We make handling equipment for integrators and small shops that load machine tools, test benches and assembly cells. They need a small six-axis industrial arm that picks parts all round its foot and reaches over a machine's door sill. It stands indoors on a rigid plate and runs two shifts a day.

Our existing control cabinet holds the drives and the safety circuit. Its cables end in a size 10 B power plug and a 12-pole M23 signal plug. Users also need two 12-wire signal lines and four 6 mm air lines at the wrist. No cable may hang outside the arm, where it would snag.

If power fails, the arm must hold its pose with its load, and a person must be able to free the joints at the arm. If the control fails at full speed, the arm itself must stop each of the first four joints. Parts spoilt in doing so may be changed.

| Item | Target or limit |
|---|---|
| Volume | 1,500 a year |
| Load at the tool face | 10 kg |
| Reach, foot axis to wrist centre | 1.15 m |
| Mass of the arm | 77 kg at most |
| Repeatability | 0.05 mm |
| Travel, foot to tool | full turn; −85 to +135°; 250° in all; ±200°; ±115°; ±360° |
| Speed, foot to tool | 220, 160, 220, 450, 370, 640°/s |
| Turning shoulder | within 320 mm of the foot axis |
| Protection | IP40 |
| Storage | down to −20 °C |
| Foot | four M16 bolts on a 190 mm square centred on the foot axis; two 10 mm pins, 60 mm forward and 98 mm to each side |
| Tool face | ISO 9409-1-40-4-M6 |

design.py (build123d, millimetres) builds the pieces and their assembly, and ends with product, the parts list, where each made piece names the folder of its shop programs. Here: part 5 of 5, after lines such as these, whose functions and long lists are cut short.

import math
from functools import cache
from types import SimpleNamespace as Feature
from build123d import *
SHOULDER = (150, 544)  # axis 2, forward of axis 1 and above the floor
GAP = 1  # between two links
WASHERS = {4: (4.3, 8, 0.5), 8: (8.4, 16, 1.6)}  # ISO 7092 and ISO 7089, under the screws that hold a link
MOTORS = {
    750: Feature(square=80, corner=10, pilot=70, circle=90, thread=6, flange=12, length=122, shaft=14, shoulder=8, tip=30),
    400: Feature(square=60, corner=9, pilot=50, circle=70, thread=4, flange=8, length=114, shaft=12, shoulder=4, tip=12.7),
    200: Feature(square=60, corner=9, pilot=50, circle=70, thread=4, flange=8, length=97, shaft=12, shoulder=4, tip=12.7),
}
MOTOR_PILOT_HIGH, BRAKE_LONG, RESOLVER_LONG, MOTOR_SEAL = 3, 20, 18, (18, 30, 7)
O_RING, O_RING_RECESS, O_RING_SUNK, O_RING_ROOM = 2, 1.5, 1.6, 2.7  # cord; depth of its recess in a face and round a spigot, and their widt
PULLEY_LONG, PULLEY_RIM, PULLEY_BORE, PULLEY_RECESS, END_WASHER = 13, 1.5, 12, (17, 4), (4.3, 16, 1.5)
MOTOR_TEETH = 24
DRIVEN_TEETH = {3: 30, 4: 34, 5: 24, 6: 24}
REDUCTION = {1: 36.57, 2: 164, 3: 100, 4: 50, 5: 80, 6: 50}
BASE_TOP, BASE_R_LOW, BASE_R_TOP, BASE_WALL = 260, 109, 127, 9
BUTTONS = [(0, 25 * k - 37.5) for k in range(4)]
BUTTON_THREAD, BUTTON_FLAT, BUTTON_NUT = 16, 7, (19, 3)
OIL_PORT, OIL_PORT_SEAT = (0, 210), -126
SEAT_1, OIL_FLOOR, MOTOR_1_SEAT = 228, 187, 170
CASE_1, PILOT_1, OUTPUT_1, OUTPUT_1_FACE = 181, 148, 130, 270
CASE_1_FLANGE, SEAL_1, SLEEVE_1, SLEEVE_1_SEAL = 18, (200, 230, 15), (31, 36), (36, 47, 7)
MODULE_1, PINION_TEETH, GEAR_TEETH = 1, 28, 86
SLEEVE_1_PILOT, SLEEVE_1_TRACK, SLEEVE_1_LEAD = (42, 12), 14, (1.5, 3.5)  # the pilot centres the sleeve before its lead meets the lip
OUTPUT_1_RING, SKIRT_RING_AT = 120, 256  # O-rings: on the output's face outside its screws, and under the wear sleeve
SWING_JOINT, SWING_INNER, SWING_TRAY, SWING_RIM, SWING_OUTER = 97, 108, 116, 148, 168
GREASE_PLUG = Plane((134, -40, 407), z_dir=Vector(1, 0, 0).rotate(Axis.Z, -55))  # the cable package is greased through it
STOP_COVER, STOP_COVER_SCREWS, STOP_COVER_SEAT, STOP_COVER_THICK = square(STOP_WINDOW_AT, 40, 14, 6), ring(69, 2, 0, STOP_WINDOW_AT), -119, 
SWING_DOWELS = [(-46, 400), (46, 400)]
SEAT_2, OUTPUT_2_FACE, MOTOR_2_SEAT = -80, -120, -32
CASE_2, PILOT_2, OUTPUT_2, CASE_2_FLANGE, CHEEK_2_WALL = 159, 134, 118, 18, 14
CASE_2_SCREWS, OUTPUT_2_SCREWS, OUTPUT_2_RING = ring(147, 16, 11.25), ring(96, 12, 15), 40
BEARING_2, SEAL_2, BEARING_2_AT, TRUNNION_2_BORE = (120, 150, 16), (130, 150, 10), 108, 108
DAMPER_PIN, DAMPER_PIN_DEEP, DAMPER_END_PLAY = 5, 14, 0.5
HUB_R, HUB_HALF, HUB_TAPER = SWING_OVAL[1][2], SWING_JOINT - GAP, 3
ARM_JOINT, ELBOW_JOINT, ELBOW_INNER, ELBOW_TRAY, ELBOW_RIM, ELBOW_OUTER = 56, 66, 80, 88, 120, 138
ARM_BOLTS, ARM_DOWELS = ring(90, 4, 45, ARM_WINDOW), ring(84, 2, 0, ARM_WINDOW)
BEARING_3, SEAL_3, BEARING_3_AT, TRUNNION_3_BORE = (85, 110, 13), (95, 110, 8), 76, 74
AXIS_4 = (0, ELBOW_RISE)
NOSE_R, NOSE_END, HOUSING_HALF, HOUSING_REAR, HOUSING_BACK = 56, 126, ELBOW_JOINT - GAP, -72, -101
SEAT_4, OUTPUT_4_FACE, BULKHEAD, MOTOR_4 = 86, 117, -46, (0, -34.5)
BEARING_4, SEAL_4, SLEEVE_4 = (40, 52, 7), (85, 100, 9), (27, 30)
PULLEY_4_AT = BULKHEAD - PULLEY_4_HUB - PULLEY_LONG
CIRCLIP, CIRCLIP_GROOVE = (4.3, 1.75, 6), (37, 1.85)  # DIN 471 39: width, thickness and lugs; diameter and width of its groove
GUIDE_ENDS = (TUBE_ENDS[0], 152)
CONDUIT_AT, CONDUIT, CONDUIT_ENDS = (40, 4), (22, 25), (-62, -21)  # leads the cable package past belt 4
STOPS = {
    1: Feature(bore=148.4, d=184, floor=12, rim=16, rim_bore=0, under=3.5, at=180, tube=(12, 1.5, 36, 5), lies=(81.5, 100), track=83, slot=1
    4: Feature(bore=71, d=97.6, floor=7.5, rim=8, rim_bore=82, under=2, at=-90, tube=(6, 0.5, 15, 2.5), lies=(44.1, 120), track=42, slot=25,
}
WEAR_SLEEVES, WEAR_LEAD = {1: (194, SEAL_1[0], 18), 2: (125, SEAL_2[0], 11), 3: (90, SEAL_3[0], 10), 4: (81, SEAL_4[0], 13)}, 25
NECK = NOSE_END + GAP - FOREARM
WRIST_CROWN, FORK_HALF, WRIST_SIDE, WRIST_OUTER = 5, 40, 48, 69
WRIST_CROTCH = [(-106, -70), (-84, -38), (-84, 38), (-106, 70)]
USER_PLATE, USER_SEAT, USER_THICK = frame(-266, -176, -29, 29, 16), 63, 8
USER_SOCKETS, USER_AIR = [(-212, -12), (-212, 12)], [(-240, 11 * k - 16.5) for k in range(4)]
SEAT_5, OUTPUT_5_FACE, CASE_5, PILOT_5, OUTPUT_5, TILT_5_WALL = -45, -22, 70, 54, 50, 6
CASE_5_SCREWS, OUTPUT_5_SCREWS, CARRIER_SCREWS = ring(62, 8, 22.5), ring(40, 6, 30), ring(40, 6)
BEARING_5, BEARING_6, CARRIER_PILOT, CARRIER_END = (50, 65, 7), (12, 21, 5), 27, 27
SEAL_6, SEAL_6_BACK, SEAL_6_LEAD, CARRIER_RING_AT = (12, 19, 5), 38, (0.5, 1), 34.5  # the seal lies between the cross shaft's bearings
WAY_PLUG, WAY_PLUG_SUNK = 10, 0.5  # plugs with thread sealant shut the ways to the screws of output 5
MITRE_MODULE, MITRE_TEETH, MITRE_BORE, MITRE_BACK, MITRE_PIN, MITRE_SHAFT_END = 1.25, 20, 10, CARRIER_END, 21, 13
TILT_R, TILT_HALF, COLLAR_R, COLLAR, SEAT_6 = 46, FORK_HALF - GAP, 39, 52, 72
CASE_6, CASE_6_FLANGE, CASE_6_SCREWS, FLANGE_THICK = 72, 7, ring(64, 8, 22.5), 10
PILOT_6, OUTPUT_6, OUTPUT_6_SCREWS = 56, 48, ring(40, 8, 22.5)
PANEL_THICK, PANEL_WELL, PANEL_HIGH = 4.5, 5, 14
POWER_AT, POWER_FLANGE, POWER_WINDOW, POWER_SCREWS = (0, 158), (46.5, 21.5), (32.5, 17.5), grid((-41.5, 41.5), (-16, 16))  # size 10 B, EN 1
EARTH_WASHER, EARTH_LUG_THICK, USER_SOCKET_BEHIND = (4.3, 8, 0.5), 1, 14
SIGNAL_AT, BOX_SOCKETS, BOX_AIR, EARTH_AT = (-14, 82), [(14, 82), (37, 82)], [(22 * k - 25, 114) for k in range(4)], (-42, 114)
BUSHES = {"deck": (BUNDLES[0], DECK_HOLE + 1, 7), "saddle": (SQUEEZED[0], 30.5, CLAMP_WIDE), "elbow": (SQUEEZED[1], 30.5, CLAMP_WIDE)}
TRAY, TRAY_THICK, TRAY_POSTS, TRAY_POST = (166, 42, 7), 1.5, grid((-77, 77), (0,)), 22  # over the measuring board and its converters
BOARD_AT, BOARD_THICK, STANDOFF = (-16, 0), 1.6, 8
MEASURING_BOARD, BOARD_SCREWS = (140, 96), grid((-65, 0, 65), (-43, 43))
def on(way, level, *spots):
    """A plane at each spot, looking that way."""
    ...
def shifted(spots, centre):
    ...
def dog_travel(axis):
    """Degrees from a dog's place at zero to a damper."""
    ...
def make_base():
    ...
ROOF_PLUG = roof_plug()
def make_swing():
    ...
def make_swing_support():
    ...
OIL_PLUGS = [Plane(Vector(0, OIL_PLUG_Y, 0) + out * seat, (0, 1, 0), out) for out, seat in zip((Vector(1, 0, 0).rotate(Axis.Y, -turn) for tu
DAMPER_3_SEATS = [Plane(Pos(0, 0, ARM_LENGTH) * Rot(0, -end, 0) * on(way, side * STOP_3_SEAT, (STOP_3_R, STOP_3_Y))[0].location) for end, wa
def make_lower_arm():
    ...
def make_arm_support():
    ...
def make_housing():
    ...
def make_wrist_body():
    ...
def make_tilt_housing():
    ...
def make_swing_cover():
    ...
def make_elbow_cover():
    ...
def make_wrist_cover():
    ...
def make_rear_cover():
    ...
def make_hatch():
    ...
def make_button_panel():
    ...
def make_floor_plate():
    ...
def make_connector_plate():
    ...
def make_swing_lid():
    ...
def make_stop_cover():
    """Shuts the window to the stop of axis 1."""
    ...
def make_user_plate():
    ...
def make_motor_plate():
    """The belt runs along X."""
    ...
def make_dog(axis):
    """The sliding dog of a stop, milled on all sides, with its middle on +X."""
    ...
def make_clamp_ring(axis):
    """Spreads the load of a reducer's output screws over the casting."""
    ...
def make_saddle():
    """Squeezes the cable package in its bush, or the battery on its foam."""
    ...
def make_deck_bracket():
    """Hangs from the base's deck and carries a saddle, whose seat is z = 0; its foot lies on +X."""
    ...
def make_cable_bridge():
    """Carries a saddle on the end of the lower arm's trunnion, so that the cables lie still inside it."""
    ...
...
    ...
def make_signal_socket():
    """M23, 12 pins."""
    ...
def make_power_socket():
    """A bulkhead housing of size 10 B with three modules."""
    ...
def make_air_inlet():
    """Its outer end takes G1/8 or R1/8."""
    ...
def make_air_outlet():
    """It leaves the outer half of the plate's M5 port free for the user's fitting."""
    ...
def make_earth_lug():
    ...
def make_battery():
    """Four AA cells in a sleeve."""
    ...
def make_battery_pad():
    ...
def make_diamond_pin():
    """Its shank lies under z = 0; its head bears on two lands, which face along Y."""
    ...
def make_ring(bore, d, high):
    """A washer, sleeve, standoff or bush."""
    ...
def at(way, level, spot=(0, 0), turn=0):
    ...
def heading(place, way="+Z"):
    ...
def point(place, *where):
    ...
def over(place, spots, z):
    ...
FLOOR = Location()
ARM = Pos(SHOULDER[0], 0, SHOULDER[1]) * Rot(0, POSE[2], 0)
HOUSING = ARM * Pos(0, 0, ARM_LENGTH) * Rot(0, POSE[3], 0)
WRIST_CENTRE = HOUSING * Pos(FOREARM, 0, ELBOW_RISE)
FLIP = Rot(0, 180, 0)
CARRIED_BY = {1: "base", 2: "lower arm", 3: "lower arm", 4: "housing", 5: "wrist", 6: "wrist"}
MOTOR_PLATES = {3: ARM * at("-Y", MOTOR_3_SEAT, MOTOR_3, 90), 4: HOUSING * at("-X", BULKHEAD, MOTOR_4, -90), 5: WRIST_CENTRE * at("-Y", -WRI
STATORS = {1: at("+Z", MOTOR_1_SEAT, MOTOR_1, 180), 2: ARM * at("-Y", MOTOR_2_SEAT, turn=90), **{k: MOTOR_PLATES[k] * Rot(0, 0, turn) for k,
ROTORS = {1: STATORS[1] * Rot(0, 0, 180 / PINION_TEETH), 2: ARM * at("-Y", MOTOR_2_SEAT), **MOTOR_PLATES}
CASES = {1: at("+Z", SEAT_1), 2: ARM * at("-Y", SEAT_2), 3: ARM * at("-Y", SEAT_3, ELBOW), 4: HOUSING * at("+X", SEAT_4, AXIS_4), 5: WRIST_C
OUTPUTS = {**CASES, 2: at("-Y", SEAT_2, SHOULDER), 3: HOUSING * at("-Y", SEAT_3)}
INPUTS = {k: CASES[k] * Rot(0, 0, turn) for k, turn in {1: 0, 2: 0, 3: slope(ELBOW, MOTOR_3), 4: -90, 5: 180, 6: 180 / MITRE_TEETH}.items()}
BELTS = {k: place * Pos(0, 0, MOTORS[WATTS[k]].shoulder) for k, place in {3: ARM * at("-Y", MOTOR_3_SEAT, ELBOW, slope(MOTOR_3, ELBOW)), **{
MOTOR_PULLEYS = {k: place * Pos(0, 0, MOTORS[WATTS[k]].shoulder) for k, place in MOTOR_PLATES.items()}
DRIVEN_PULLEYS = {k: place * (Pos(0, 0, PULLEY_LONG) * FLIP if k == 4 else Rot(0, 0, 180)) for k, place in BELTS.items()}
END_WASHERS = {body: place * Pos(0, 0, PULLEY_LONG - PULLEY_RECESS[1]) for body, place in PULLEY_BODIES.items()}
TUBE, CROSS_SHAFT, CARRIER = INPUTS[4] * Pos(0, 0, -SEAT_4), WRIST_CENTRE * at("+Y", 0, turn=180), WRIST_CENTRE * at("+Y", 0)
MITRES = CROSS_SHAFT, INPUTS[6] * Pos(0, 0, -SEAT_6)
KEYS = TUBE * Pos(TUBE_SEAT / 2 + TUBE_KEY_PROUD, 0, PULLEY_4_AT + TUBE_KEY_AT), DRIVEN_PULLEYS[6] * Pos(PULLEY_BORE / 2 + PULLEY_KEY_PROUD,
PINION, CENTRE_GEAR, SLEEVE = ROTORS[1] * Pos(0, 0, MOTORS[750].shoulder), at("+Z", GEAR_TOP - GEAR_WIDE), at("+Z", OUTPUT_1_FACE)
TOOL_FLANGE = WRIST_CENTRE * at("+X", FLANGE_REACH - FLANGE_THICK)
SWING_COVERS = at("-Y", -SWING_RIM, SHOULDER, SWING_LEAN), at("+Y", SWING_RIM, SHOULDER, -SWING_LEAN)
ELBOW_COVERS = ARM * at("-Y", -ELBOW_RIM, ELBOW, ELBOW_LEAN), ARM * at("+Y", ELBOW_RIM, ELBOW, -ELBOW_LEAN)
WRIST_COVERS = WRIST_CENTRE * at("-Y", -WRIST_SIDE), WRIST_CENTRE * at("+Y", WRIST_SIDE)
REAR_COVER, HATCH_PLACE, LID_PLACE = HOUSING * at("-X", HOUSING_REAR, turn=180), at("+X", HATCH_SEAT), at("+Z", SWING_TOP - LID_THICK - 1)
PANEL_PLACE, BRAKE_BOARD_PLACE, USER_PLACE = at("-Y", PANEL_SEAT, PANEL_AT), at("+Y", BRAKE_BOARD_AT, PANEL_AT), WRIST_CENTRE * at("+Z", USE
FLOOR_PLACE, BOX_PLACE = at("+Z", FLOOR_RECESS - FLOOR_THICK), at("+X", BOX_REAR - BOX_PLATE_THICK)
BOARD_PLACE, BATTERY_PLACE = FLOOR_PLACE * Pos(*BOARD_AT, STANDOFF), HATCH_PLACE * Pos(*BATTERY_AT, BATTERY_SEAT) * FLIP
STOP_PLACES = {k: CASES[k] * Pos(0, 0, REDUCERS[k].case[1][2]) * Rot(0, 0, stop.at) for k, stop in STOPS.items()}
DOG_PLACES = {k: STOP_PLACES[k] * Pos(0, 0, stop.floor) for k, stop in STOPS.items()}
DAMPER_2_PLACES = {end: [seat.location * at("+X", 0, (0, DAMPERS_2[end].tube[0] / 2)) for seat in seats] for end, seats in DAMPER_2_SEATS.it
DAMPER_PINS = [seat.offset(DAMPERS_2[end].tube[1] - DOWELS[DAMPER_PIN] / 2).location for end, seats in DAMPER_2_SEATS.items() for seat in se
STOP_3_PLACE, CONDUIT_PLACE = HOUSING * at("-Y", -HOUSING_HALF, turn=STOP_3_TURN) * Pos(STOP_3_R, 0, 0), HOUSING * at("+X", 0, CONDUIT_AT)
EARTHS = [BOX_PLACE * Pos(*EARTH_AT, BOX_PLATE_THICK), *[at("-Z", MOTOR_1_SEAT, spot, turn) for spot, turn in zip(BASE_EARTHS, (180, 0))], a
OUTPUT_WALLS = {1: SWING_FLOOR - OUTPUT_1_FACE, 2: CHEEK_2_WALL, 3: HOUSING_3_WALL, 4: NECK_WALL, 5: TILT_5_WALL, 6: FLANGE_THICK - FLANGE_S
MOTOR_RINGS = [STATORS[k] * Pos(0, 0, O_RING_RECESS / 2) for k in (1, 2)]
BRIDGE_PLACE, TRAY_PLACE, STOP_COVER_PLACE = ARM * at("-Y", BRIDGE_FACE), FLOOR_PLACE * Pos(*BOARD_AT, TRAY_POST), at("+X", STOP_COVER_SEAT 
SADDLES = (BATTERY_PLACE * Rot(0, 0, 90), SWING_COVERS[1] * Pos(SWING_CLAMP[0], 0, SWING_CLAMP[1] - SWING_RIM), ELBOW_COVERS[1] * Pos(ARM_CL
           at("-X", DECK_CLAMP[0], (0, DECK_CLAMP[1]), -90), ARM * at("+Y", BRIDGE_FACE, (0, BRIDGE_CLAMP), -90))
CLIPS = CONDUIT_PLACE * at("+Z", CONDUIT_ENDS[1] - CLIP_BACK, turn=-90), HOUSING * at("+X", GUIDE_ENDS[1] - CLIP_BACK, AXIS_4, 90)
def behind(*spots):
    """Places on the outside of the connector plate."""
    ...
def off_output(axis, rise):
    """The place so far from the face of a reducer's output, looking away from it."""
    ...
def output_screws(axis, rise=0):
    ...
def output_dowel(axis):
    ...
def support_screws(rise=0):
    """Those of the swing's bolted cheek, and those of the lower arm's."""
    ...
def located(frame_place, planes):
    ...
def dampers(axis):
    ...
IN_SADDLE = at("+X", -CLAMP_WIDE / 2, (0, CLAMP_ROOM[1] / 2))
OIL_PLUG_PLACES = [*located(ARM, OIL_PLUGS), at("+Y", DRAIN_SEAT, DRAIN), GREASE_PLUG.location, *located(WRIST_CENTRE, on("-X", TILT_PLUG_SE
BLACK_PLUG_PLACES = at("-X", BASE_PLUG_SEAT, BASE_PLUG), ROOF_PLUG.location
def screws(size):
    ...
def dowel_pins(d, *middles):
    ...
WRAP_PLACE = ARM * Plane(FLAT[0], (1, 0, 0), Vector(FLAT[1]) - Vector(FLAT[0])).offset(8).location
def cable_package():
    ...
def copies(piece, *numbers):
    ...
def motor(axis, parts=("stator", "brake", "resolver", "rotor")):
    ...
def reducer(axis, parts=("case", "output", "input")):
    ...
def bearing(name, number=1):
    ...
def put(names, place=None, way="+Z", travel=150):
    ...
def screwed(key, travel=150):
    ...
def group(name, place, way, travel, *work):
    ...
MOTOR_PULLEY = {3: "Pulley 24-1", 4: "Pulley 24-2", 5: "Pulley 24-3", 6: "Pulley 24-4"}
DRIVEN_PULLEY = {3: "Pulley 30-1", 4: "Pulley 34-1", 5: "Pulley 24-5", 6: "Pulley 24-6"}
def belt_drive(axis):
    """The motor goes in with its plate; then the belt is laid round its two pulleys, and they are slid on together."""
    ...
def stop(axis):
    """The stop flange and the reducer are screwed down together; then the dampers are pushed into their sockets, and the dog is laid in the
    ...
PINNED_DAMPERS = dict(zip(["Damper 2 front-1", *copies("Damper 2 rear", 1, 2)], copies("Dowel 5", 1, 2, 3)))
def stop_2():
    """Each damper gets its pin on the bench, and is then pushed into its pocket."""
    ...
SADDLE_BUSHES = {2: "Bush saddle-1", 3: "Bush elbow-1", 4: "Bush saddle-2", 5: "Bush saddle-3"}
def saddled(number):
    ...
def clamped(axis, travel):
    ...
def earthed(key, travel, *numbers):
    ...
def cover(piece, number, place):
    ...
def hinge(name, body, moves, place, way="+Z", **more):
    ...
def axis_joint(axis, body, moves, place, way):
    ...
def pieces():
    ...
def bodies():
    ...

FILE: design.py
def order():
    return [
        put("Base-1"), put("Seal sleeve-1", FLOOR), put("Bush deck-1", FLOOR, "-Z", 200), put("Oil coupler-1", FLOOR, "-Y"), put("Oil plug-3", FLOOR, "+Y"), put("Black plug-1", FLOOR, "-X"), *earthed("earth base", 200, 2, 3),
        *group("motor 1", FLOOR, "-Z", 230, put(motor(1)), put("Seal motor-1", FLOOR), put("O-ring motor-1", FLOOR), put("Pinion-1", FLOOR), put("Pinion washer-1", FLOOR), screwed("pinion")), screwed("motor 1", 200),
        *group("reducer 1", FLOOR, "+Z", 150, put(reducer(1)), put("Dowel 8-3", FLOOR), put("O-ring 1-1", FLOOR, "-Z"), put("Centre gear-1", FLOOR, "-Z"), screwed("centre gear")), *stop(1),
        *group("cable sleeve", FLOOR, "+Z", 150, put("Cable sleeve-1"), put("O-ring sleeve-1", FLOOR, "-Z")), screwed("cable sleeve"), put("Seal axis 1-1", FLOOR),
        *group("swing", FLOOR, "+Z", 150, put("Swing-1"), put("O-ring swing-1", FLOOR, "-Z"), put("O-ring skirt-1", FLOOR, "-Z"), put("Wear sleeve 1-1", FLOOR, "-Z")), *clamped(1, 420), *earthed("earth swing", 200, 4),
        put("O-ring window-1", FLOOR, "-X"), put("Stop cover-1", FLOOR, "-X"), screwed("stop cover"),
        put("Swing lid-1", FLOOR, travel=10), screwed("lid", 20), *stop_2(),
        put("Oil plug-4", GREASE_PLUG.location, travel=20), put("Black plug-2", ROOF_PLUG.location), put("O-ring output-1", FLOOR, "+Y"),
        *group("lower arm", FLOOR, "+Y", 300, put("Lower arm-1"), put("Wear sleeve 2-1", ARM, "+Y"), put("O-ring motor-2", ARM, "+Y", 220), *group("motor 2", ARM, "+Y", 220, put(motor(2)), put("Seal motor-2", ARM, "-Y")), screwed("motor 2", 180),
               *[put(f"Oil plug-{k + 1}", ARM * plug.location) for k, plug in enumerate(OIL_PLUGS)], screwed("bracket thread"),
               *[put(f"Damper 3-{k + 1}", seat, travel=60) for k, seat in enumerate(located(ARM, DAMPER_3_SEATS))],
               *group("reducer 2", ARM, "-Y", 150, put(reducer(2)), put("Dowel 8-4", ARM, "-Y"), put("O-ring 2-1", ARM, "+Y")), screwed("input 2"), screwed("case 2")), *clamped(2, 150),
        put(copies("Dowel 8", 1, 2), FLOOR, "+Y"),
        *group("swing support", FLOOR, "+Y", 150, put("Swing support-1"), put(bearing("6824"), FLOOR, "-Y"), put("Seal axis 2-1", FLOOR, "-Y")), put(copies("Washer 8", *range(1, 7)), FLOOR, "+Y"), screwed("swing support"),
        *group("reducer 3", ARM, "-Y", 150, put(reducer(3)), put("Dowel 6-3", ARM, "+Y")), screwed("case 3"),
        *group("housing", ARM, "+Y", 200, put("Housing-1"), put("Wear sleeve 3-1", ARM, "+Y"), put("Stop sleeve-1", STOP_3_PLACE)), *clamped(3, 200), put(copies("Dowel 6", 1, 2), ARM, "+Y"),
        *group("arm support", ARM, "+Y", 150, put("Arm support-1"), put(bearing("6817"), ARM, "-Y"), put("Seal axis 3-1", ARM, "-Y")), put(copies("Washer 8", *range(7, 11)), ARM, "+Y"), screwed("arm support"), *belt_drive(3),
        *group("reducer 4", HOUSING, "+X", 220, put(reducer(4)), put("Dowel 6-4", HOUSING, "+X"),
               put("Drive tube-1", HOUSING, "-X"), screwed("drive tube", 150), put(bearing("6808"), HOUSING, "-X"), put("Key-1", KEYS[0], "+X"), put("Guide tube-1", HOUSING, "+X", 200)), *stop(4),
        put("Seal axis 4-1", HOUSING, "+X"), *belt_drive(4), put("Circlip-1", HOUSING, "-X"), put("Bush guide-1", HOUSING, "-X"),
        *group("conduit", HOUSING, "-X", 100, put("Conduit-1"), put("Bush conduit-1", HOUSING, "-X"), put("Bush housing-1", HOUSING, "+X")),
        {**put("Clip housing-1"), "path": [[far * v for v in heading(HOUSING, way)] for way, far in (("+X", 20), ("+Y", 150))]},
        *group("wrist body", HOUSING, "+X", 150, put("Wrist body-1"), put("Wear sleeve 4-1", HOUSING, "-X")), *clamped(4, 380), put("Clip neck-1", HOUSING, "+X", 380), put("Bush neck-1", HOUSING, "+X", 380), put("Plug cap-1", HOUSING, "+X"),
        *group("tilt housing", HOUSING, "+X", 150, put("Tilt housing-1"), put(copies("Oil plug", 5, 6), HOUSING, "-X")),
        *group("reducer 5", HOUSING, "-Y", 150, put(reducer(5)), put("Dowel 4-1", HOUSING, "+Y"), put("O-ring 5-1", HOUSING, "+Y")), screwed("case 5"),
        put(copies("Washer 4", *range(1, 7)), HOUSING, "+Y"), screwed("output 5"), put(copies("Way plug", *range(1, 7)), HOUSING, "+Y"),
        *group("reducer 6", HOUSING, "+X", 100, put(reducer(6)), put("O-ring 6-1", HOUSING, "-X"), put("Mitre gear-2", HOUSING, "-X"), put("Dowel 3-2", MITRES[1], "+X", 40)), screwed("case 6"), put("Tool flange-1", TOOL_FLANGE), screwed("output 6"),
        *group("carrier", CARRIER, "+Z", 100, put("Bearing carrier-1"), put(bearing("6810"), CARRIER), put("Seal cross shaft-1", CARRIER, "-Z"), put("O-ring carrier-1", CARRIER, "-Z"),
               *group("cross shaft", CARRIER, "+Z", 100, put("Cross shaft-1"), put(bearing("6801", 2), CARRIER, "-Z"), put("Key-2", KEYS[1], "+X")),
               put(bearing("6801", 1), CARRIER, "-Z"), put("Mitre gear-1", CARRIER, "-Z"), put("Dowel 3-1", MITRES[0], "+X", 40)), screwed("carrier"), *belt_drive(5), *belt_drive(6),
        *group("deck bracket", FLOOR, "-Z", 200, put("Deck bracket-1"), *saddled(4)), screwed("deck bracket", 200), *saddled(2),
        {**put("Cable wrap-1"), "in_place": "wound"}, put("Cable bridge-1", ARM, "+Y"), screwed("cable bridge"), *saddled(5), *saddled(3),
        *group("user plate", USER_PLACE, "+Z", 60, put("User plate-1"), put(copies("User socket", 3, 4), USER_PLACE), put(copies("Air outlet", 1, 2, 3, 4), USER_PLACE, "-Z")), screwed("user plate"),
        *group("floor plate", FLOOR, "-Z", 60, put("Floor plate-1"), put(copies("Standoff", *range(1, 7)), FLOOR, "-Z"), put(copies("Tray post", 1, 2), FLOOR, "-Z"),
               put("Measuring board-1", FLOOR), screwed("board"), put("Drip tray-1", FLOOR), screwed("drip tray")), screwed("floor plate"),
        *group("button panel", PANEL_PLACE, "+Z", 60, put("Button panel-1"), put(copies("Button", 1, 2, 3, 4), PANEL_PLACE), put(copies("Button nut", 1, 2, 3, 4), PANEL_PLACE, "-Z"), put("Brake board-1", PANEL_PLACE, "-Z")), screwed("button panel"),
        *group("connector plate", FLOOR, "-X", 60, put("Connector plate-1"), put(["Power socket-1", "Signal socket-1", *copies("User socket", 1, 2)], FLOOR, "-X"), screwed("power socket"),
               put(copies("Air inlet", 1, 2, 3, 4), FLOOR, "-X"), *earthed("earth plate", 60, 1)), screwed("connector plate"),
        *group("hatch", HATCH_PLACE, "+Z", 100, put("Hatch-1"), put("Foam pad-1", BATTERY_PLACE), put("Battery-1", BATTERY_PLACE), put("Saddle-1", BATTERY_PLACE), screwed("saddle 1")), screwed("hatch"),
        put("Rear cover-1", REAR_COVER), screwed("rear cover"),
        *[step for piece, places in (("Swing cover", SWING_COVERS), ("Elbow cover", ELBOW_COVERS), ("Wrist cover", WRIST_COVERS)) for k, place in enumerate(places) for step in cover(piece, k + 1, place)],
    ]


if __name__ == "__main__":
    assembly = Compound(children=[
        FLOOR * make_base(),  # Base-1
        FLOOR * make_swing(),  # Swing-1
        FLOOR * make_swing_support(),  # Swing support-1
        ARM * make_lower_arm(),  # Lower arm-1
        ARM * make_arm_support(),  # Arm support-1
        HOUSING * make_housing(),  # Housing-1
        WRIST_CENTRE * make_wrist_body(),  # Wrist body-1
        WRIST_CENTRE * make_tilt_housing(),  # Tilt housing-1
        TOOL_FLANGE * make_tool_flange(),  # Tool flange-1
        *[place * make_swing_cover() for place in SWING_COVERS],  # Swing cover
        *[place * make_elbow_cover() for place in ELBOW_COVERS],  # Elbow cover
        *[place * make_wrist_cover() for place in WRIST_COVERS],  # Wrist cover
        REAR_COVER * make_rear_cover(),  # Rear cover-1
        HATCH_PLACE * make_hatch(),  # Hatch-1
        LID_PLACE * make_swing_lid(),  # Swing lid-1
        STOP_COVER_PLACE * make_stop_cover(),  # Stop cover-1
        PANEL_PLACE * make_button_panel(),  # Button panel-1
        *[place * make_button() for place in over(PANEL_PLACE, BUTTONS, PANEL_WELL)],  # Button
        *[place * make_button_nut() for place in over(PANEL_PLACE, BUTTONS, -BUTTON_NUT[1])],  # Button nut
        BRAKE_BOARD_PLACE * make_brake_board(),  # Brake board-1
        FLOOR_PLACE * make_floor_plate(),  # Floor plate-1
        *[place * make_ring(3, 4.2, STANDOFF) for place in over(FLOOR_PLACE, shifted(BOARD_SCREWS, BOARD_AT), 0)],  # Standoff
        BOARD_PLACE * make_measuring_board(),  # Measuring board-1
        *[place * make_ring(3, 4.2, TRAY_POST) for place in over(FLOOR_PLACE, shifted(TRAY_POSTS, BOARD_AT), 0)],  # Tray post
        TRAY_PLACE * make_drip_tray(),  # Drip tray-1
        BATTERY_PLACE * make_battery_pad(),  # Foam pad-1
        BATTERY_PLACE * make_battery(),  # Battery-1
        *[place * make_saddle() for place in SADDLES],  # Saddle
        SADDLES[3] * make_deck_bracket(),  # Deck bracket-1
        BRIDGE_PLACE * make_cable_bridge(),  # Cable bridge-1
        BOX_PLACE * make_connector_plate(),  # Connector plate-1
        behind(POWER_AT)[0] * make_power_socket(),  # Power socket-1
        behind(SIGNAL_AT)[0] * make_signal_socket(),  # Signal socket-1
        *[place * make_ring(*EARTH_WASHER) for place in EARTHS],  # Serrated washer
        *[place * Pos(0, 0, EARTH_WASHER[2]) * make_earth_lug() for place in EARTHS],  # Earth lug
        *[place * make_user_socket() for place in behind(*BOX_SOCKETS) + over(USER_PLACE, USER_SOCKETS, USER_THICK)],  # User socket
        *[place * make_air_inlet() for place in behind(*BOX_AIR)],  # Air inlet
        USER_PLACE * make_user_plate(),  # User plate-1
        *[place * FLIP * make_air_outlet() for place in over(USER_PLACE, USER_AIR, 0)],  # Air outlet
        at("-Y", OIL_PORT_SEAT, OIL_PORT) * make_oil_coupler(),  # Oil coupler-1
        *[place * make_oil_plug(10) for place in OIL_PLUG_PLACES],  # Oil plug

        *[place * make_oil_plug(12) for place in BLACK_PLUG_PLACES],  # Black plug
        *[place * make_way_plug() for place in located(WRIST_CENTRE, on("+Y", TILT_HALF - WAY_PLUG_SUNK, *OUTPUT_5_SCREWS))],  # Way plug
        *[place * make_damper_2("front") for place in DAMPER_2_PLACES["front"]],  # Damper 2 front
        *[place * make_damper_2("rear") for place in DAMPER_2_PLACES["rear"]],  # Damper 2 rear
        *[place * make_damper_3() for place in located(ARM, DAMPER_3_SEATS)],  # Damper 3
        STOP_3_PLACE * make_stop_sleeve(),  # Stop sleeve-1
        STOP_PLACES[1] * make_stop_flange(1),  # Stop flange 1-1
        STOP_PLACES[4] * make_stop_flange(4),  # Stop flange 4-1
        *[place * make_damper(1) for place in dampers(1)],  # Damper 1
        *[place * make_damper(4) for place in dampers(4)],  # Damper 4
        DOG_PLACES[1] * make_dog(1),  # Dog 1-1
        DOG_PLACES[4] * make_dog(4),  # Dog 4-1
        at("+Z", MOTOR_1_SEAT) * make_ring(*BUSHES["deck"]),  # Bush deck-1
        *[SADDLES[k] * IN_SADDLE * make_ring(*BUSHES["saddle"]) for k in (1, 3, 4)],  # Bush saddle
        SADDLES[2] * IN_SADDLE * make_ring(*BUSHES["elbow"]),  # Bush elbow-1
        CONDUIT_PLACE * make_conduit(),  # Conduit-1
        CONDUIT_PLACE * at("-Z", CONDUIT_ENDS[0]) * make_mouth_bush("conduit"),  # Bush conduit-1
        CONDUIT_PLACE * at("+Z", CONDUIT_ENDS[1]) * make_mouth_bush("housing"),  # Bush housing-1
        TUBE * at("-Z", GUIDE_ENDS[0]) * make_mouth_bush("guide"),  # Bush guide-1
        TUBE * at("+Z", GUIDE_ENDS[1]) * make_mouth_bush("neck"),  # Bush neck-1
        CLIPS[0] * make_hose_clip(CONDUIT[1]),  # Clip housing-1
        CLIPS[1] * make_hose_clip(SLEEVE_4[1]),  # Clip neck-1
        WRAP_PLACE * make_cable_wrap(),  # Cable wrap-1
        WRIST_CENTRE * at("+X", WRIST_CROTCH[1][0]) * make_plug_cap(),  # Plug cap-1
        *[STATORS[k] * make_stator(750) for k in (1, 2)],  # Motor 750 W stator
        *[ROTORS[k] * make_rotor(750) for k in (1, 2)],  # Motor 750 W rotor
        *[STATORS[k] * make_brake(750) for k in (1, 2)],  # Motor 750 W brake
        *[STATORS[k] * make_resolver(750) for k in (1, 2)],  # Motor 750 W resolver
        STATORS[3] * make_stator(400),  # Motor 400 W stator-1
        ROTORS[3] * make_rotor(400),  # Motor 400 W rotor-1
        STATORS[3] * make_brake(400),  # Motor 400 W brake-1
        STATORS[3] * make_resolver(400),  # Motor 400 W resolver-1
        *[STATORS[k] * make_stator(200) for k in (4, 5, 6)],  # Motor 200 W stator
        *[ROTORS[k] * make_rotor(200) for k in (4, 5, 6)],  # Motor 200 W rotor
        *[STATORS[k] * make_brake(200) for k in (4, 5, 6)],  # Motor 200 W brake
        *[STATORS[k] * make_resolver(200) for k in (4, 5, 6)],  # Motor 200 W resolver
        *[place * make_motor_plate() for place in MOTOR_PLATES.values()],  # Motor plate
        CASES[1] * make_reducer_case(1),  # Reducer 1 case-1
        OUTPUTS[1] * make_reducer_output(1),  # Reducer 1 output-1
        INPUTS[1] * make_reducer_input(1),  # Reducer 1 input-1
        CASES[2] * make_reducer_case(2),  # Reducer 2 case-1
        OUTPUTS[2] * make_reducer_output(2),  # Reducer 2 output-1
        INPUTS[2] * make_reducer_input(2),  # Reducer 2 input-1
        CASES[3] * make_reducer_case(3),  # Reducer 3 case-1
        OUTPUTS[3] * make_reducer_output(3),  # Reducer 3 output-1
        INPUTS[3] * make_reducer_input(3),  # Reducer 3 input-1
        CASES[4] * make_reducer_case(4),  # Reducer 4 case-1
        OUTPUTS[4] * make_reducer_output(4),  # Reducer 4 output-1
        INPUTS[4] * make_reducer_input(4),  # Reducer 4 input-1
        CASES[5] * make_reducer_case(5),  # Reducer 5 case-1
        OUTPUTS[5] * make_reducer_output(5),  # Reducer 5 output-1
        INPUTS[5] * make_reducer_input(5),  # Reducer 5 input-1
        CASES[6] * make_reducer_case(6),  # Reducer 6 case-1
        OUTPUTS[6] * make_reducer_output(6),  # Reducer 6 output-1
        INPUTS[6] * make_reducer_input(6),  # Reducer 6 input-1
        off_output(1, OUTPUT_WALLS[1]) * make_clamp_ring(1),  # Clamp ring 1-1
        off_output(2, OUTPUT_WALLS[2]) * make_clamp_ring(2),  # Clamp ring 2-1
        off_output(3, OUTPUT_WALLS[3]) * make_clamp_ring(3),  # Clamp ring 3-1
        off_output(4, OUTPUT_WALLS[4]) * make_clamp_ring(4),  # Clamp ring 4-1
        *[place * make_ring(*WASHERS[4]) for place in output_screws(5)],  # Washer 4
        *[place * make_ring(*WASHERS[8]) for places in support_screws() for place in places],  # Washer 8
        CASES[1] * Pos(0, 0, O_RING_AT) * make_spigot_ring(PILOT_1),  # O-ring 1-1
        CASES[2] * Pos(0, 0, O_RING_AT) * make_spigot_ring(PILOT_2),  # O-ring 2-1
        OUTPUTS[5] * Pos(0, 0, OUTPUT_5_RING_AT) * make_spigot_ring(OUTPUT_5),  # O-ring 5-1
        CASES[6] * Pos(0, 0, O_RING_AT) * make_spigot_ring(PILOT_6),  # O-ring 6-1
        CARRIER * Pos(0, 0, CARRIER_RING_AT) * make_spigot_ring(CARRIER_PILOT),  # O-ring carrier-1
        SLEEVE * Pos(0, 0, -SLEEVE_1_PILOT[1] / 2) * make_spigot_ring(SLEEVE_1_PILOT[0]),  # O-ring sleeve-1
        at("+Z", SKIRT_RING_AT) * make_spigot_ring(WEAR_SLEEVES[1][0]),  # O-ring skirt-1
        at("+Z", OUTPUT_1_FACE + O_RING_RECESS / 2) * make_o_ring(OUTPUT_1_RING),  # O-ring swing-1
        at("+X", STOP_COVER_SEAT + O_RING_RECESS / 2) * make_window_ring(),  # O-ring window-1
        *[place * make_o_ring(MOTORS[750].pilot) for place in MOTOR_RINGS],  # O-ring motor
        at("-Y", OUTPUT_2_FACE - O_RING_RECESS / 2, SHOULDER) * make_o_ring(OUTPUT_2_RING),  # O-ring output-1
        PINION * make_pinion(),  # Pinion-1
        PINION * Pos(0, 0, PINION_LONG) * make_ring(5.5, 18, 2),  # Pinion washer-1
        CENTRE_GEAR * make_centre_gear(),  # Centre gear-1
        SLEEVE * make_cable_sleeve(),  # Cable sleeve-1
        *[place * make_pulley(MOTOR_TEETH) for place in (*MOTOR_PULLEYS.values(), DRIVEN_PULLEYS[5], DRIVEN_PULLEYS[6])],  # Pulley 24
        DRIVEN_PULLEYS[3] * make_pulley(DRIVEN_TEETH[3]),  # Pulley 30-1
        DRIVEN_PULLEYS[4] * make_pulley_34(),  # Pulley 34-1
        TUBE * Pos(0, 0, PULLEY_4_AT - CIRCLIP[1]) * make_circlip(),  # Circlip-1
        *[place * make_ring(*END_WASHER) for place in END_WASHERS.values()],  # End washer
        *[place * make_key() for place in KEYS],  # Key
        BELTS[3] * make_belt(3),  # Belt 3-1
        BELTS[4] * make_belt(4),  # Belt 4-1
        BELTS[5] * make_belt(5),  # Belt 5-1
        BELTS[6] * make_belt(6),  # Belt 6-1
        TUBE * make_drive_tube(),  # Drive tube-1
        TUBE * make_guide_tube(),  # Guide tube-1
        CARRIER * make_bearing_carrier(),  # Bearing carrier-1
        CROSS_SHAFT * make_cross_shaft(),  # Cross shaft-1
        *[place * make_mitre_gear() for place in MITRES],  # Mitre gear
        at("+Y", BEARING_2_AT, SHOULDER) * make_bearing_ring(BEARING_2, False),  # Bearing 6824 inner ring-1
        at("+Y", BEARING_2_AT, SHOULDER) * make_bearing_ring(BEARING_2, True),  # Bearing 6824 outer ring-1
        HOUSING * at("+Y", BEARING_3_AT) * make_bearing_ring(BEARING_3, False),  # Bearing 6817 inner ring-1
        HOUSING * at("+Y", BEARING_3_AT) * make_bearing_ring(BEARING_3, True),  # Bearing 6817 outer ring-1
        TUBE * Pos(0, 0, BULKHEAD) * make_bearing_ring(BEARING_4, False),  # Bearing 6808 inner ring-1
        TUBE * Pos(0, 0, BULKHEAD) * make_bearing_ring(BEARING_4, True),  # Bearing 6808 outer ring-1
        CARRIER * Pos(0, 0, WRIST_SIDE - BEARING_5[2]) * make_bearing_ring(BEARING_5, False),  # Bearing 6810 inner ring-1
        CARRIER * Pos(0, 0, WRIST_SIDE - BEARING_5[2]) * make_bearing_ring(BEARING_5, True),  # Bearing 6810 outer ring-1
        *[CARRIER * Pos(0, 0, y) * make_bearing_ring(BEARING_6, False) for y in (CARRIER_END, WRIST_SIDE - BEARING_6[2])],  # Bearing 6801 inner ring
        *[CARRIER * Pos(0, 0, y) * make_bearing_ring(BEARING_6, True) for y in (CARRIER_END, WRIST_SIDE - BEARING_6[2])],  # Bearing 6801 outer ring
        at("+Z", OIL_FLOOR - SLEEVE_1_SEAL[2]) * make_shaft_seal(SLEEVE_1_SEAL),  # Seal sleeve-1
        *[STATORS[k] * Pos(0, 0, MOTOR_PILOT_HIGH - MOTOR_SEAL[2]) * make_shaft_seal(MOTOR_SEAL) for k in (1, 2)],  # Seal motor
        at("-Z", BASE_TOP) * make_shaft_seal(SEAL_1),  # Seal axis 1-1
        at("+Y", SWING_JOINT, SHOULDER) * make_shaft_seal(SEAL_2),  # Seal axis 2-1
        HOUSING * at("+Y", ELBOW_JOINT) * make_shaft_seal(SEAL_3),  # Seal axis 3-1
        HOUSING * at("-X", NOSE_END - 1, AXIS_4) * make_shaft_seal(SEAL_4),  # Seal axis 4-1
        CARRIER * at("-Z", SEAL_6_BACK) * make_shaft_seal(SEAL_6),  # Seal cross shaft-1
        at("-Z", BASE_TOP + GAP) * make_wear_sleeve(1),  # Wear sleeve 1-1
        ARM * at("+Y", HUB_HALF) * make_wear_sleeve(2),  # Wear sleeve 2-1
        HOUSING * at("+Y", HOUSING_HALF) * make_wear_sleeve(3),  # Wear sleeve 3-1
        WRIST_CENTRE * at("-X", NECK) * make_wear_sleeve(4),  # Wear sleeve 4-1
        *dowel_pins(8, *located(FLOOR, on("+Y", SWING_JOINT, *SWING_DOWELS)), output_dowel(1), output_dowel(2)),  # Dowel 8
        *dowel_pins(6, *located(ARM, on("+Y", ARM_JOINT, *ARM_DOWELS)), output_dowel(3), output_dowel(4)),  # Dowel 6
        *dowel_pins(DAMPER_PIN, *DAMPER_PINS),  # Dowel 5
        output_dowel(5) * make_diamond_pin(),  # Dowel 4-1
        *dowel_pins(3, *[place * at("+X", 0, (0, MITRE_PIN)) for place in MITRES]),  # Dowel 3
        *screws("M3x6"),  # Screw M3x6
        *screws("M3x10"),  # Screw M3x10
        *screws("M3x12"),  # Screw M3x12
        *screws("M3x16"),  # Screw M3x16
        *screws("M4x6"),  # Screw M4x6
        *screws("M4x8"),  # Screw M4x8
        *screws("M4x10"),  # Screw M4x10
        *screws("M4x12"),  # Screw M4x12
        *screws("M4x16"),  # Screw M4x16
        *screws("M4x8B"),  # Screw M4x8B
        *screws("M4x10B"),  # Screw M4x10B
        *screws("M5x12"),  # Screw M5x12
        *screws("M5x20"),  # Screw M5x20
        *screws("M5x25"),  # Screw M5x25
        *screws("M5x30"),  # Screw M5x30
        *screws("M6x20"),  # Screw M6x20
        *screws("M6x25"),  # Screw M6x25
        *screws("M6x30"),  # Screw M6x30
        *screws("M8x8"),  # Screw M8x8
        *screws("M8x30"),  # Screw M8x30
        *screws("M8x35"),  # Screw M8x35
        *screws("M8x40"),  # Screw M8x40
        *screws("M8x45"),  # Screw M8x45
    ])

    product = {
        "name": "Six-axis industrial robot, 10 kg, 1.15 m",
        "yearly": 1500,
        "pieces": pieces(),
        "bodies": bodies(),
        "joins": [
            *[[copy, seat, "press"] for copy, seat in [
                ("Seal sleeve-1", "Base-1"), ("Seal axis 1-1", "Base-1"), ("Seal axis 2-1", "Swing support-1"), ("Seal axis 3-1", "Arm support-1"), ("Seal axis 4-1", "Housing-1"), ("Plug cap-1", "Wrist body-1"),
                ("Bush deck-1", "Base-1"), ("Bush guide-1", "Guide tube-1"), ("Bush conduit-1", "Conduit-1"), ("Seal cross shaft-1", "Bearing carrier-1"),
                *[(f"Seal motor-{k}", *motor(k, ["stator"])) for k in (1, 2)], *[(f"Wear sleeve {k + 1}-1", f"{link}-1") for k, link in enumerate(("Swing", "Lower arm", "Housing", "Wrist body"))],
                *[(pin, damper) for damper, pin in PINNED_DAMPERS.items()],
                # Each bearing has one tight ring; the other slides, so that the reducer alone sets where the link lies
                (bearing("6824")[1], "Swing support-1"), (bearing("6817")[1], "Arm support-1"), (bearing("6808")[0], "Drive tube-1"), (bearing("6810")[0], "Bearing carrier-1"), *[(bearing("6801", k)[0], "Cross shaft-1") for k in (1, 2)],
                *[(dowel, "Swing-1") for dowel in copies("Dowel 8", 1, 2)], *[(dowel, "Lower arm-1") for dowel in copies("Dowel 6", 1, 2)],
                *[(dowel, *reducer(k + 1, ["output"])) for k, dowel in enumerate(("Dowel 8-3", "Dowel 8-4", "Dowel 6-3", "Dowel 6-4", "Dowel 4-1"))],
                *[(f"Dowel 3-{k}", f"Mitre gear-{k}") for k in (1, 2)], *[(post, "Floor plate-1") for post in copies("Standoff", *range(1, 7)) + copies("Tray post", 1, 2)]]],
            # Retaining compound, of the grade that comes apart. The sliding rings of the links' bearings find their place before it sets, and then cannot creep
            *[[copy, seat, "glue"] for copy, seat in [("Guide tube-1", "Reducer 4 output-1"), ("Conduit-1", "Housing-1"), *[(damper, f"Stop flange {k}-1") for k in STOPS for damper in copies(f"Damper {k}", 1, 2)],
                                                      *[(pin, "Swing-1") for pin in PINNED_DAMPERS.values()], *[(damper, "Lower arm-1") for damper in copies("Damper 3", 1, 2)],
                                                      (bearing("6824")[0], "Lower arm-1"), (bearing("6817")[0], "Housing-1"), (bearing("6810")[1], "Wrist body-1")]],
            *[[bush, f"Saddle-{number}", "clamp"] for number, bush in SADDLE_BUSHES.items()],
            *[[f"{piece} {name}-1", tube, "clamp"] for name, tube in (("housing", "Conduit-1"), ("neck", "Guide tube-1")) for piece in ("Bush", "Clip")],
            ["Foam pad-1", "Hatch-1", "glue"],
            ["Stop sleeve-1", "Housing-1", "glue"],  # epoxy, which fills the play round the lug
            *[["Brake board-1", button, "solder"] for button in copies("Button", 1, 2, 3, 4)],
        ],

        # The ranges are the controller's. Axes 1 to 4 meet their stops just beyond them.
        "joints": [
            axis_joint(1, "base", "swing", CASES[1], "+Z"),
            axis_joint(2, "swing", "lower arm", ARM, "+Y"),
            axis_joint(3, "lower arm", "housing", HOUSING, "+Y"),
            axis_joint(4, "housing", "wrist", CASES[4], "+Z"),
            axis_joint(5, "wrist", "tilt", WRIST_CENTRE, "+Y"),
            axis_joint(6, "tilt", "flange", TOOL_FLANGE, "+Z"),
            *[hinge(f"motor {k}", CARRIED_BY[k], f"motor {k}", ROTORS[k]) for k in range(1, 7)],
            *[hinge(f"input {k}", "tilt" if k == 6 else CARRIED_BY[k], f"input {k}", INPUTS[k]) for k in (1, 3, 4, 5, 6)],
            hinge("cross shaft", "tilt", "cross shaft", CROSS_SHAFT * Pos(0, 0, TILT_HALF)),
            *[hinge(f"dog {k}", CARRIED_BY[k], f"dog {k}", DOG_PLACES[k], range=[-dog_travel(k), dog_travel(k)], holds_by="load") for k in STOPS],
        ],
        # A dog has no pivot and nothing holds it: it lies in its lubricated ring room, where the lug or its weight moves it
        "followers": [{"joint": f"dog {k}", "between": [f"Dog {k}-1", link], "pushed": True} for k, link in zip(STOPS, ("Swing-1", "Wrist body-1"))],
        "couples": [
            *[{"follows": "motor 2" if k == 2 else f"input {k}", "drive": f"axis {k}", "ratio": way * REDUCTION[k], "between": reducer(k, ["input", "output"]), "unit": True} for k, way in zip(range(1, 7), (-1, 1, 1, -1, 1, -1))],
            {"follows": "motor 1", "drive": "input 1", "ratio": -GEAR_TEETH / PINION_TEETH, "between": ["Pinion-1", "Centre gear-1"]},
            {"follows": "cross shaft", "drive": "input 6", "ratio": -1, "between": ["Mitre gear-1", "Mitre gear-2"]},
            *[{"follows": f"motor {k}", "drive": "cross shaft" if k == 6 else f"input {k}", "between": [MOTOR_PULLEY[k], DRIVEN_PULLEY[k]], "belt": f"Belt {k}-1"} for k in MOTOR_PULLEY],
        ],
        "drives": [
            {"joint": f"axis {k}", "by": motor(k, ["stator", "rotor"]), "rated": rated, "peak": peak, "speed": speed, "brake": True, **({"with": "axis 5"} if k == 6 else {})}
            for k, (rated, peak, speed) in {1: (210, 620, 249), 2: (310, 930, 180), 3: (96, 233, 247), 4: (29, 73, 500), 5: (28, 57, 415), 6: (16, 34, 720)}.items()
        ],
        "tools": [{"on": "Tool flange-1", "at": point(TOOL_FLANGE, 0, 0, FLANGE_THICK), "payload_kg": 10}],
        # The controller stands in its own cabinet, with the six inverters, their fuses, the brake output and the two-channel stop that cuts both.
        # Motor rail: 3 x 230 V from each inverter; 4.5 A rated and 13 A peak on axes 1 and 2, 8 A peak on axis 3, 5 A on axes 4 to 6.
        #   The power socket takes the 6 phases of axes 1 and 2 on its 16 A contacts, and the other 12 phases and 3 brake wires on its 10 A ones;
        #   one orange cable goes to each motor with phases, earth and brake pair.
        # Earth: yellow wires of 2.5 mm2 go from the socket to the connector plate and to the base, and from the base to the swing. Each lug lies
        #   on a serrated washer on bare metal. The motors' earth cores earth the lower arm, the housing and the wrist.
        # Brake rail: 24 V 2.1 A from the brake output; one black lead goes to the brake board, where the buttons release brakes 1, 2, 3
        #   and 4 to 6 by hand, and 33 V suppressors let the brakes close at once. The other black lead is spliced to the brake pairs
        #   One of the three brake wires feeds the buttons alone; in a power cut a standby battery in the cabinet, 24 V 2.3 Ah, keeps it up
        # Measuring rail: 24 V 0.2 A and the RS-485 link; signal socket, green lead to the measuring board, whose converters make 9 V and 5 V.
        #   It excites the resolvers with 2.8 V rms at 10 kHz, and samples all twelve windings at once through the shielded green cables, 16 bits
        #   at each peak. When the 24 V fails, it keeps the turn counts in short bursts from the battery (7.2 V, red and black leads, 0.1 mA).
        # User lines: two black cables of 12 wires, 30 V 1.5 A, and four 6 mm hoses, 6 bar, from the connector plate to the user plate.
        # Between its clamps the package twists with axes 1, 3 and 4, and bends in a loop with axis 2. In the base every lead sags toward the trunk,
        # so that it drips over the tray. The package lies greased in a braided sleeve; it is drawn bare
        "cables": cable_package(),
        # The cable package is threaded before its slit bushes and saddles go on and its clips are tightened, belts are tensioned by their motor plates,
        # gearboxes 1 and 2 are filled with oil and the tilt housing gets its grease; the order has no such steps
        "order": order(),
        "show": [
            {"move": {"axis 1": -50, "axis 2": 45, "axis 3": 25, "axis 5": 45}, "seconds": 1.2},
            {"move": {"axis 2": 70, "axis 3": 22, "axis 5": 23, "axis 6": 90}, "seconds": 0.7},
            {"move": {"axis 2": 35, "axis 3": 15, "axis 5": 65}, "seconds": 0.7},
            {"move": {"axis 1": 135, "axis 3": 0, "axis 4": 180, "axis 5": -70, "axis 6": -320}, "seconds": 1.6},
            {"move": {"axis 2": 60, "axis 3": -15, "axis 4": 90, "axis 5": -40}, "seconds": 0.8},
            {"move": {f"axis {k}": 0 for k in range(1, 7)}, "seconds": 1.5},
        ],
        "stands": False,
        "mounted": ["Base-1"],
        "spec": {"grams": 77000, "ip": 40, "mates": [["Tool flange-1", "PCD 40"]]},
    }
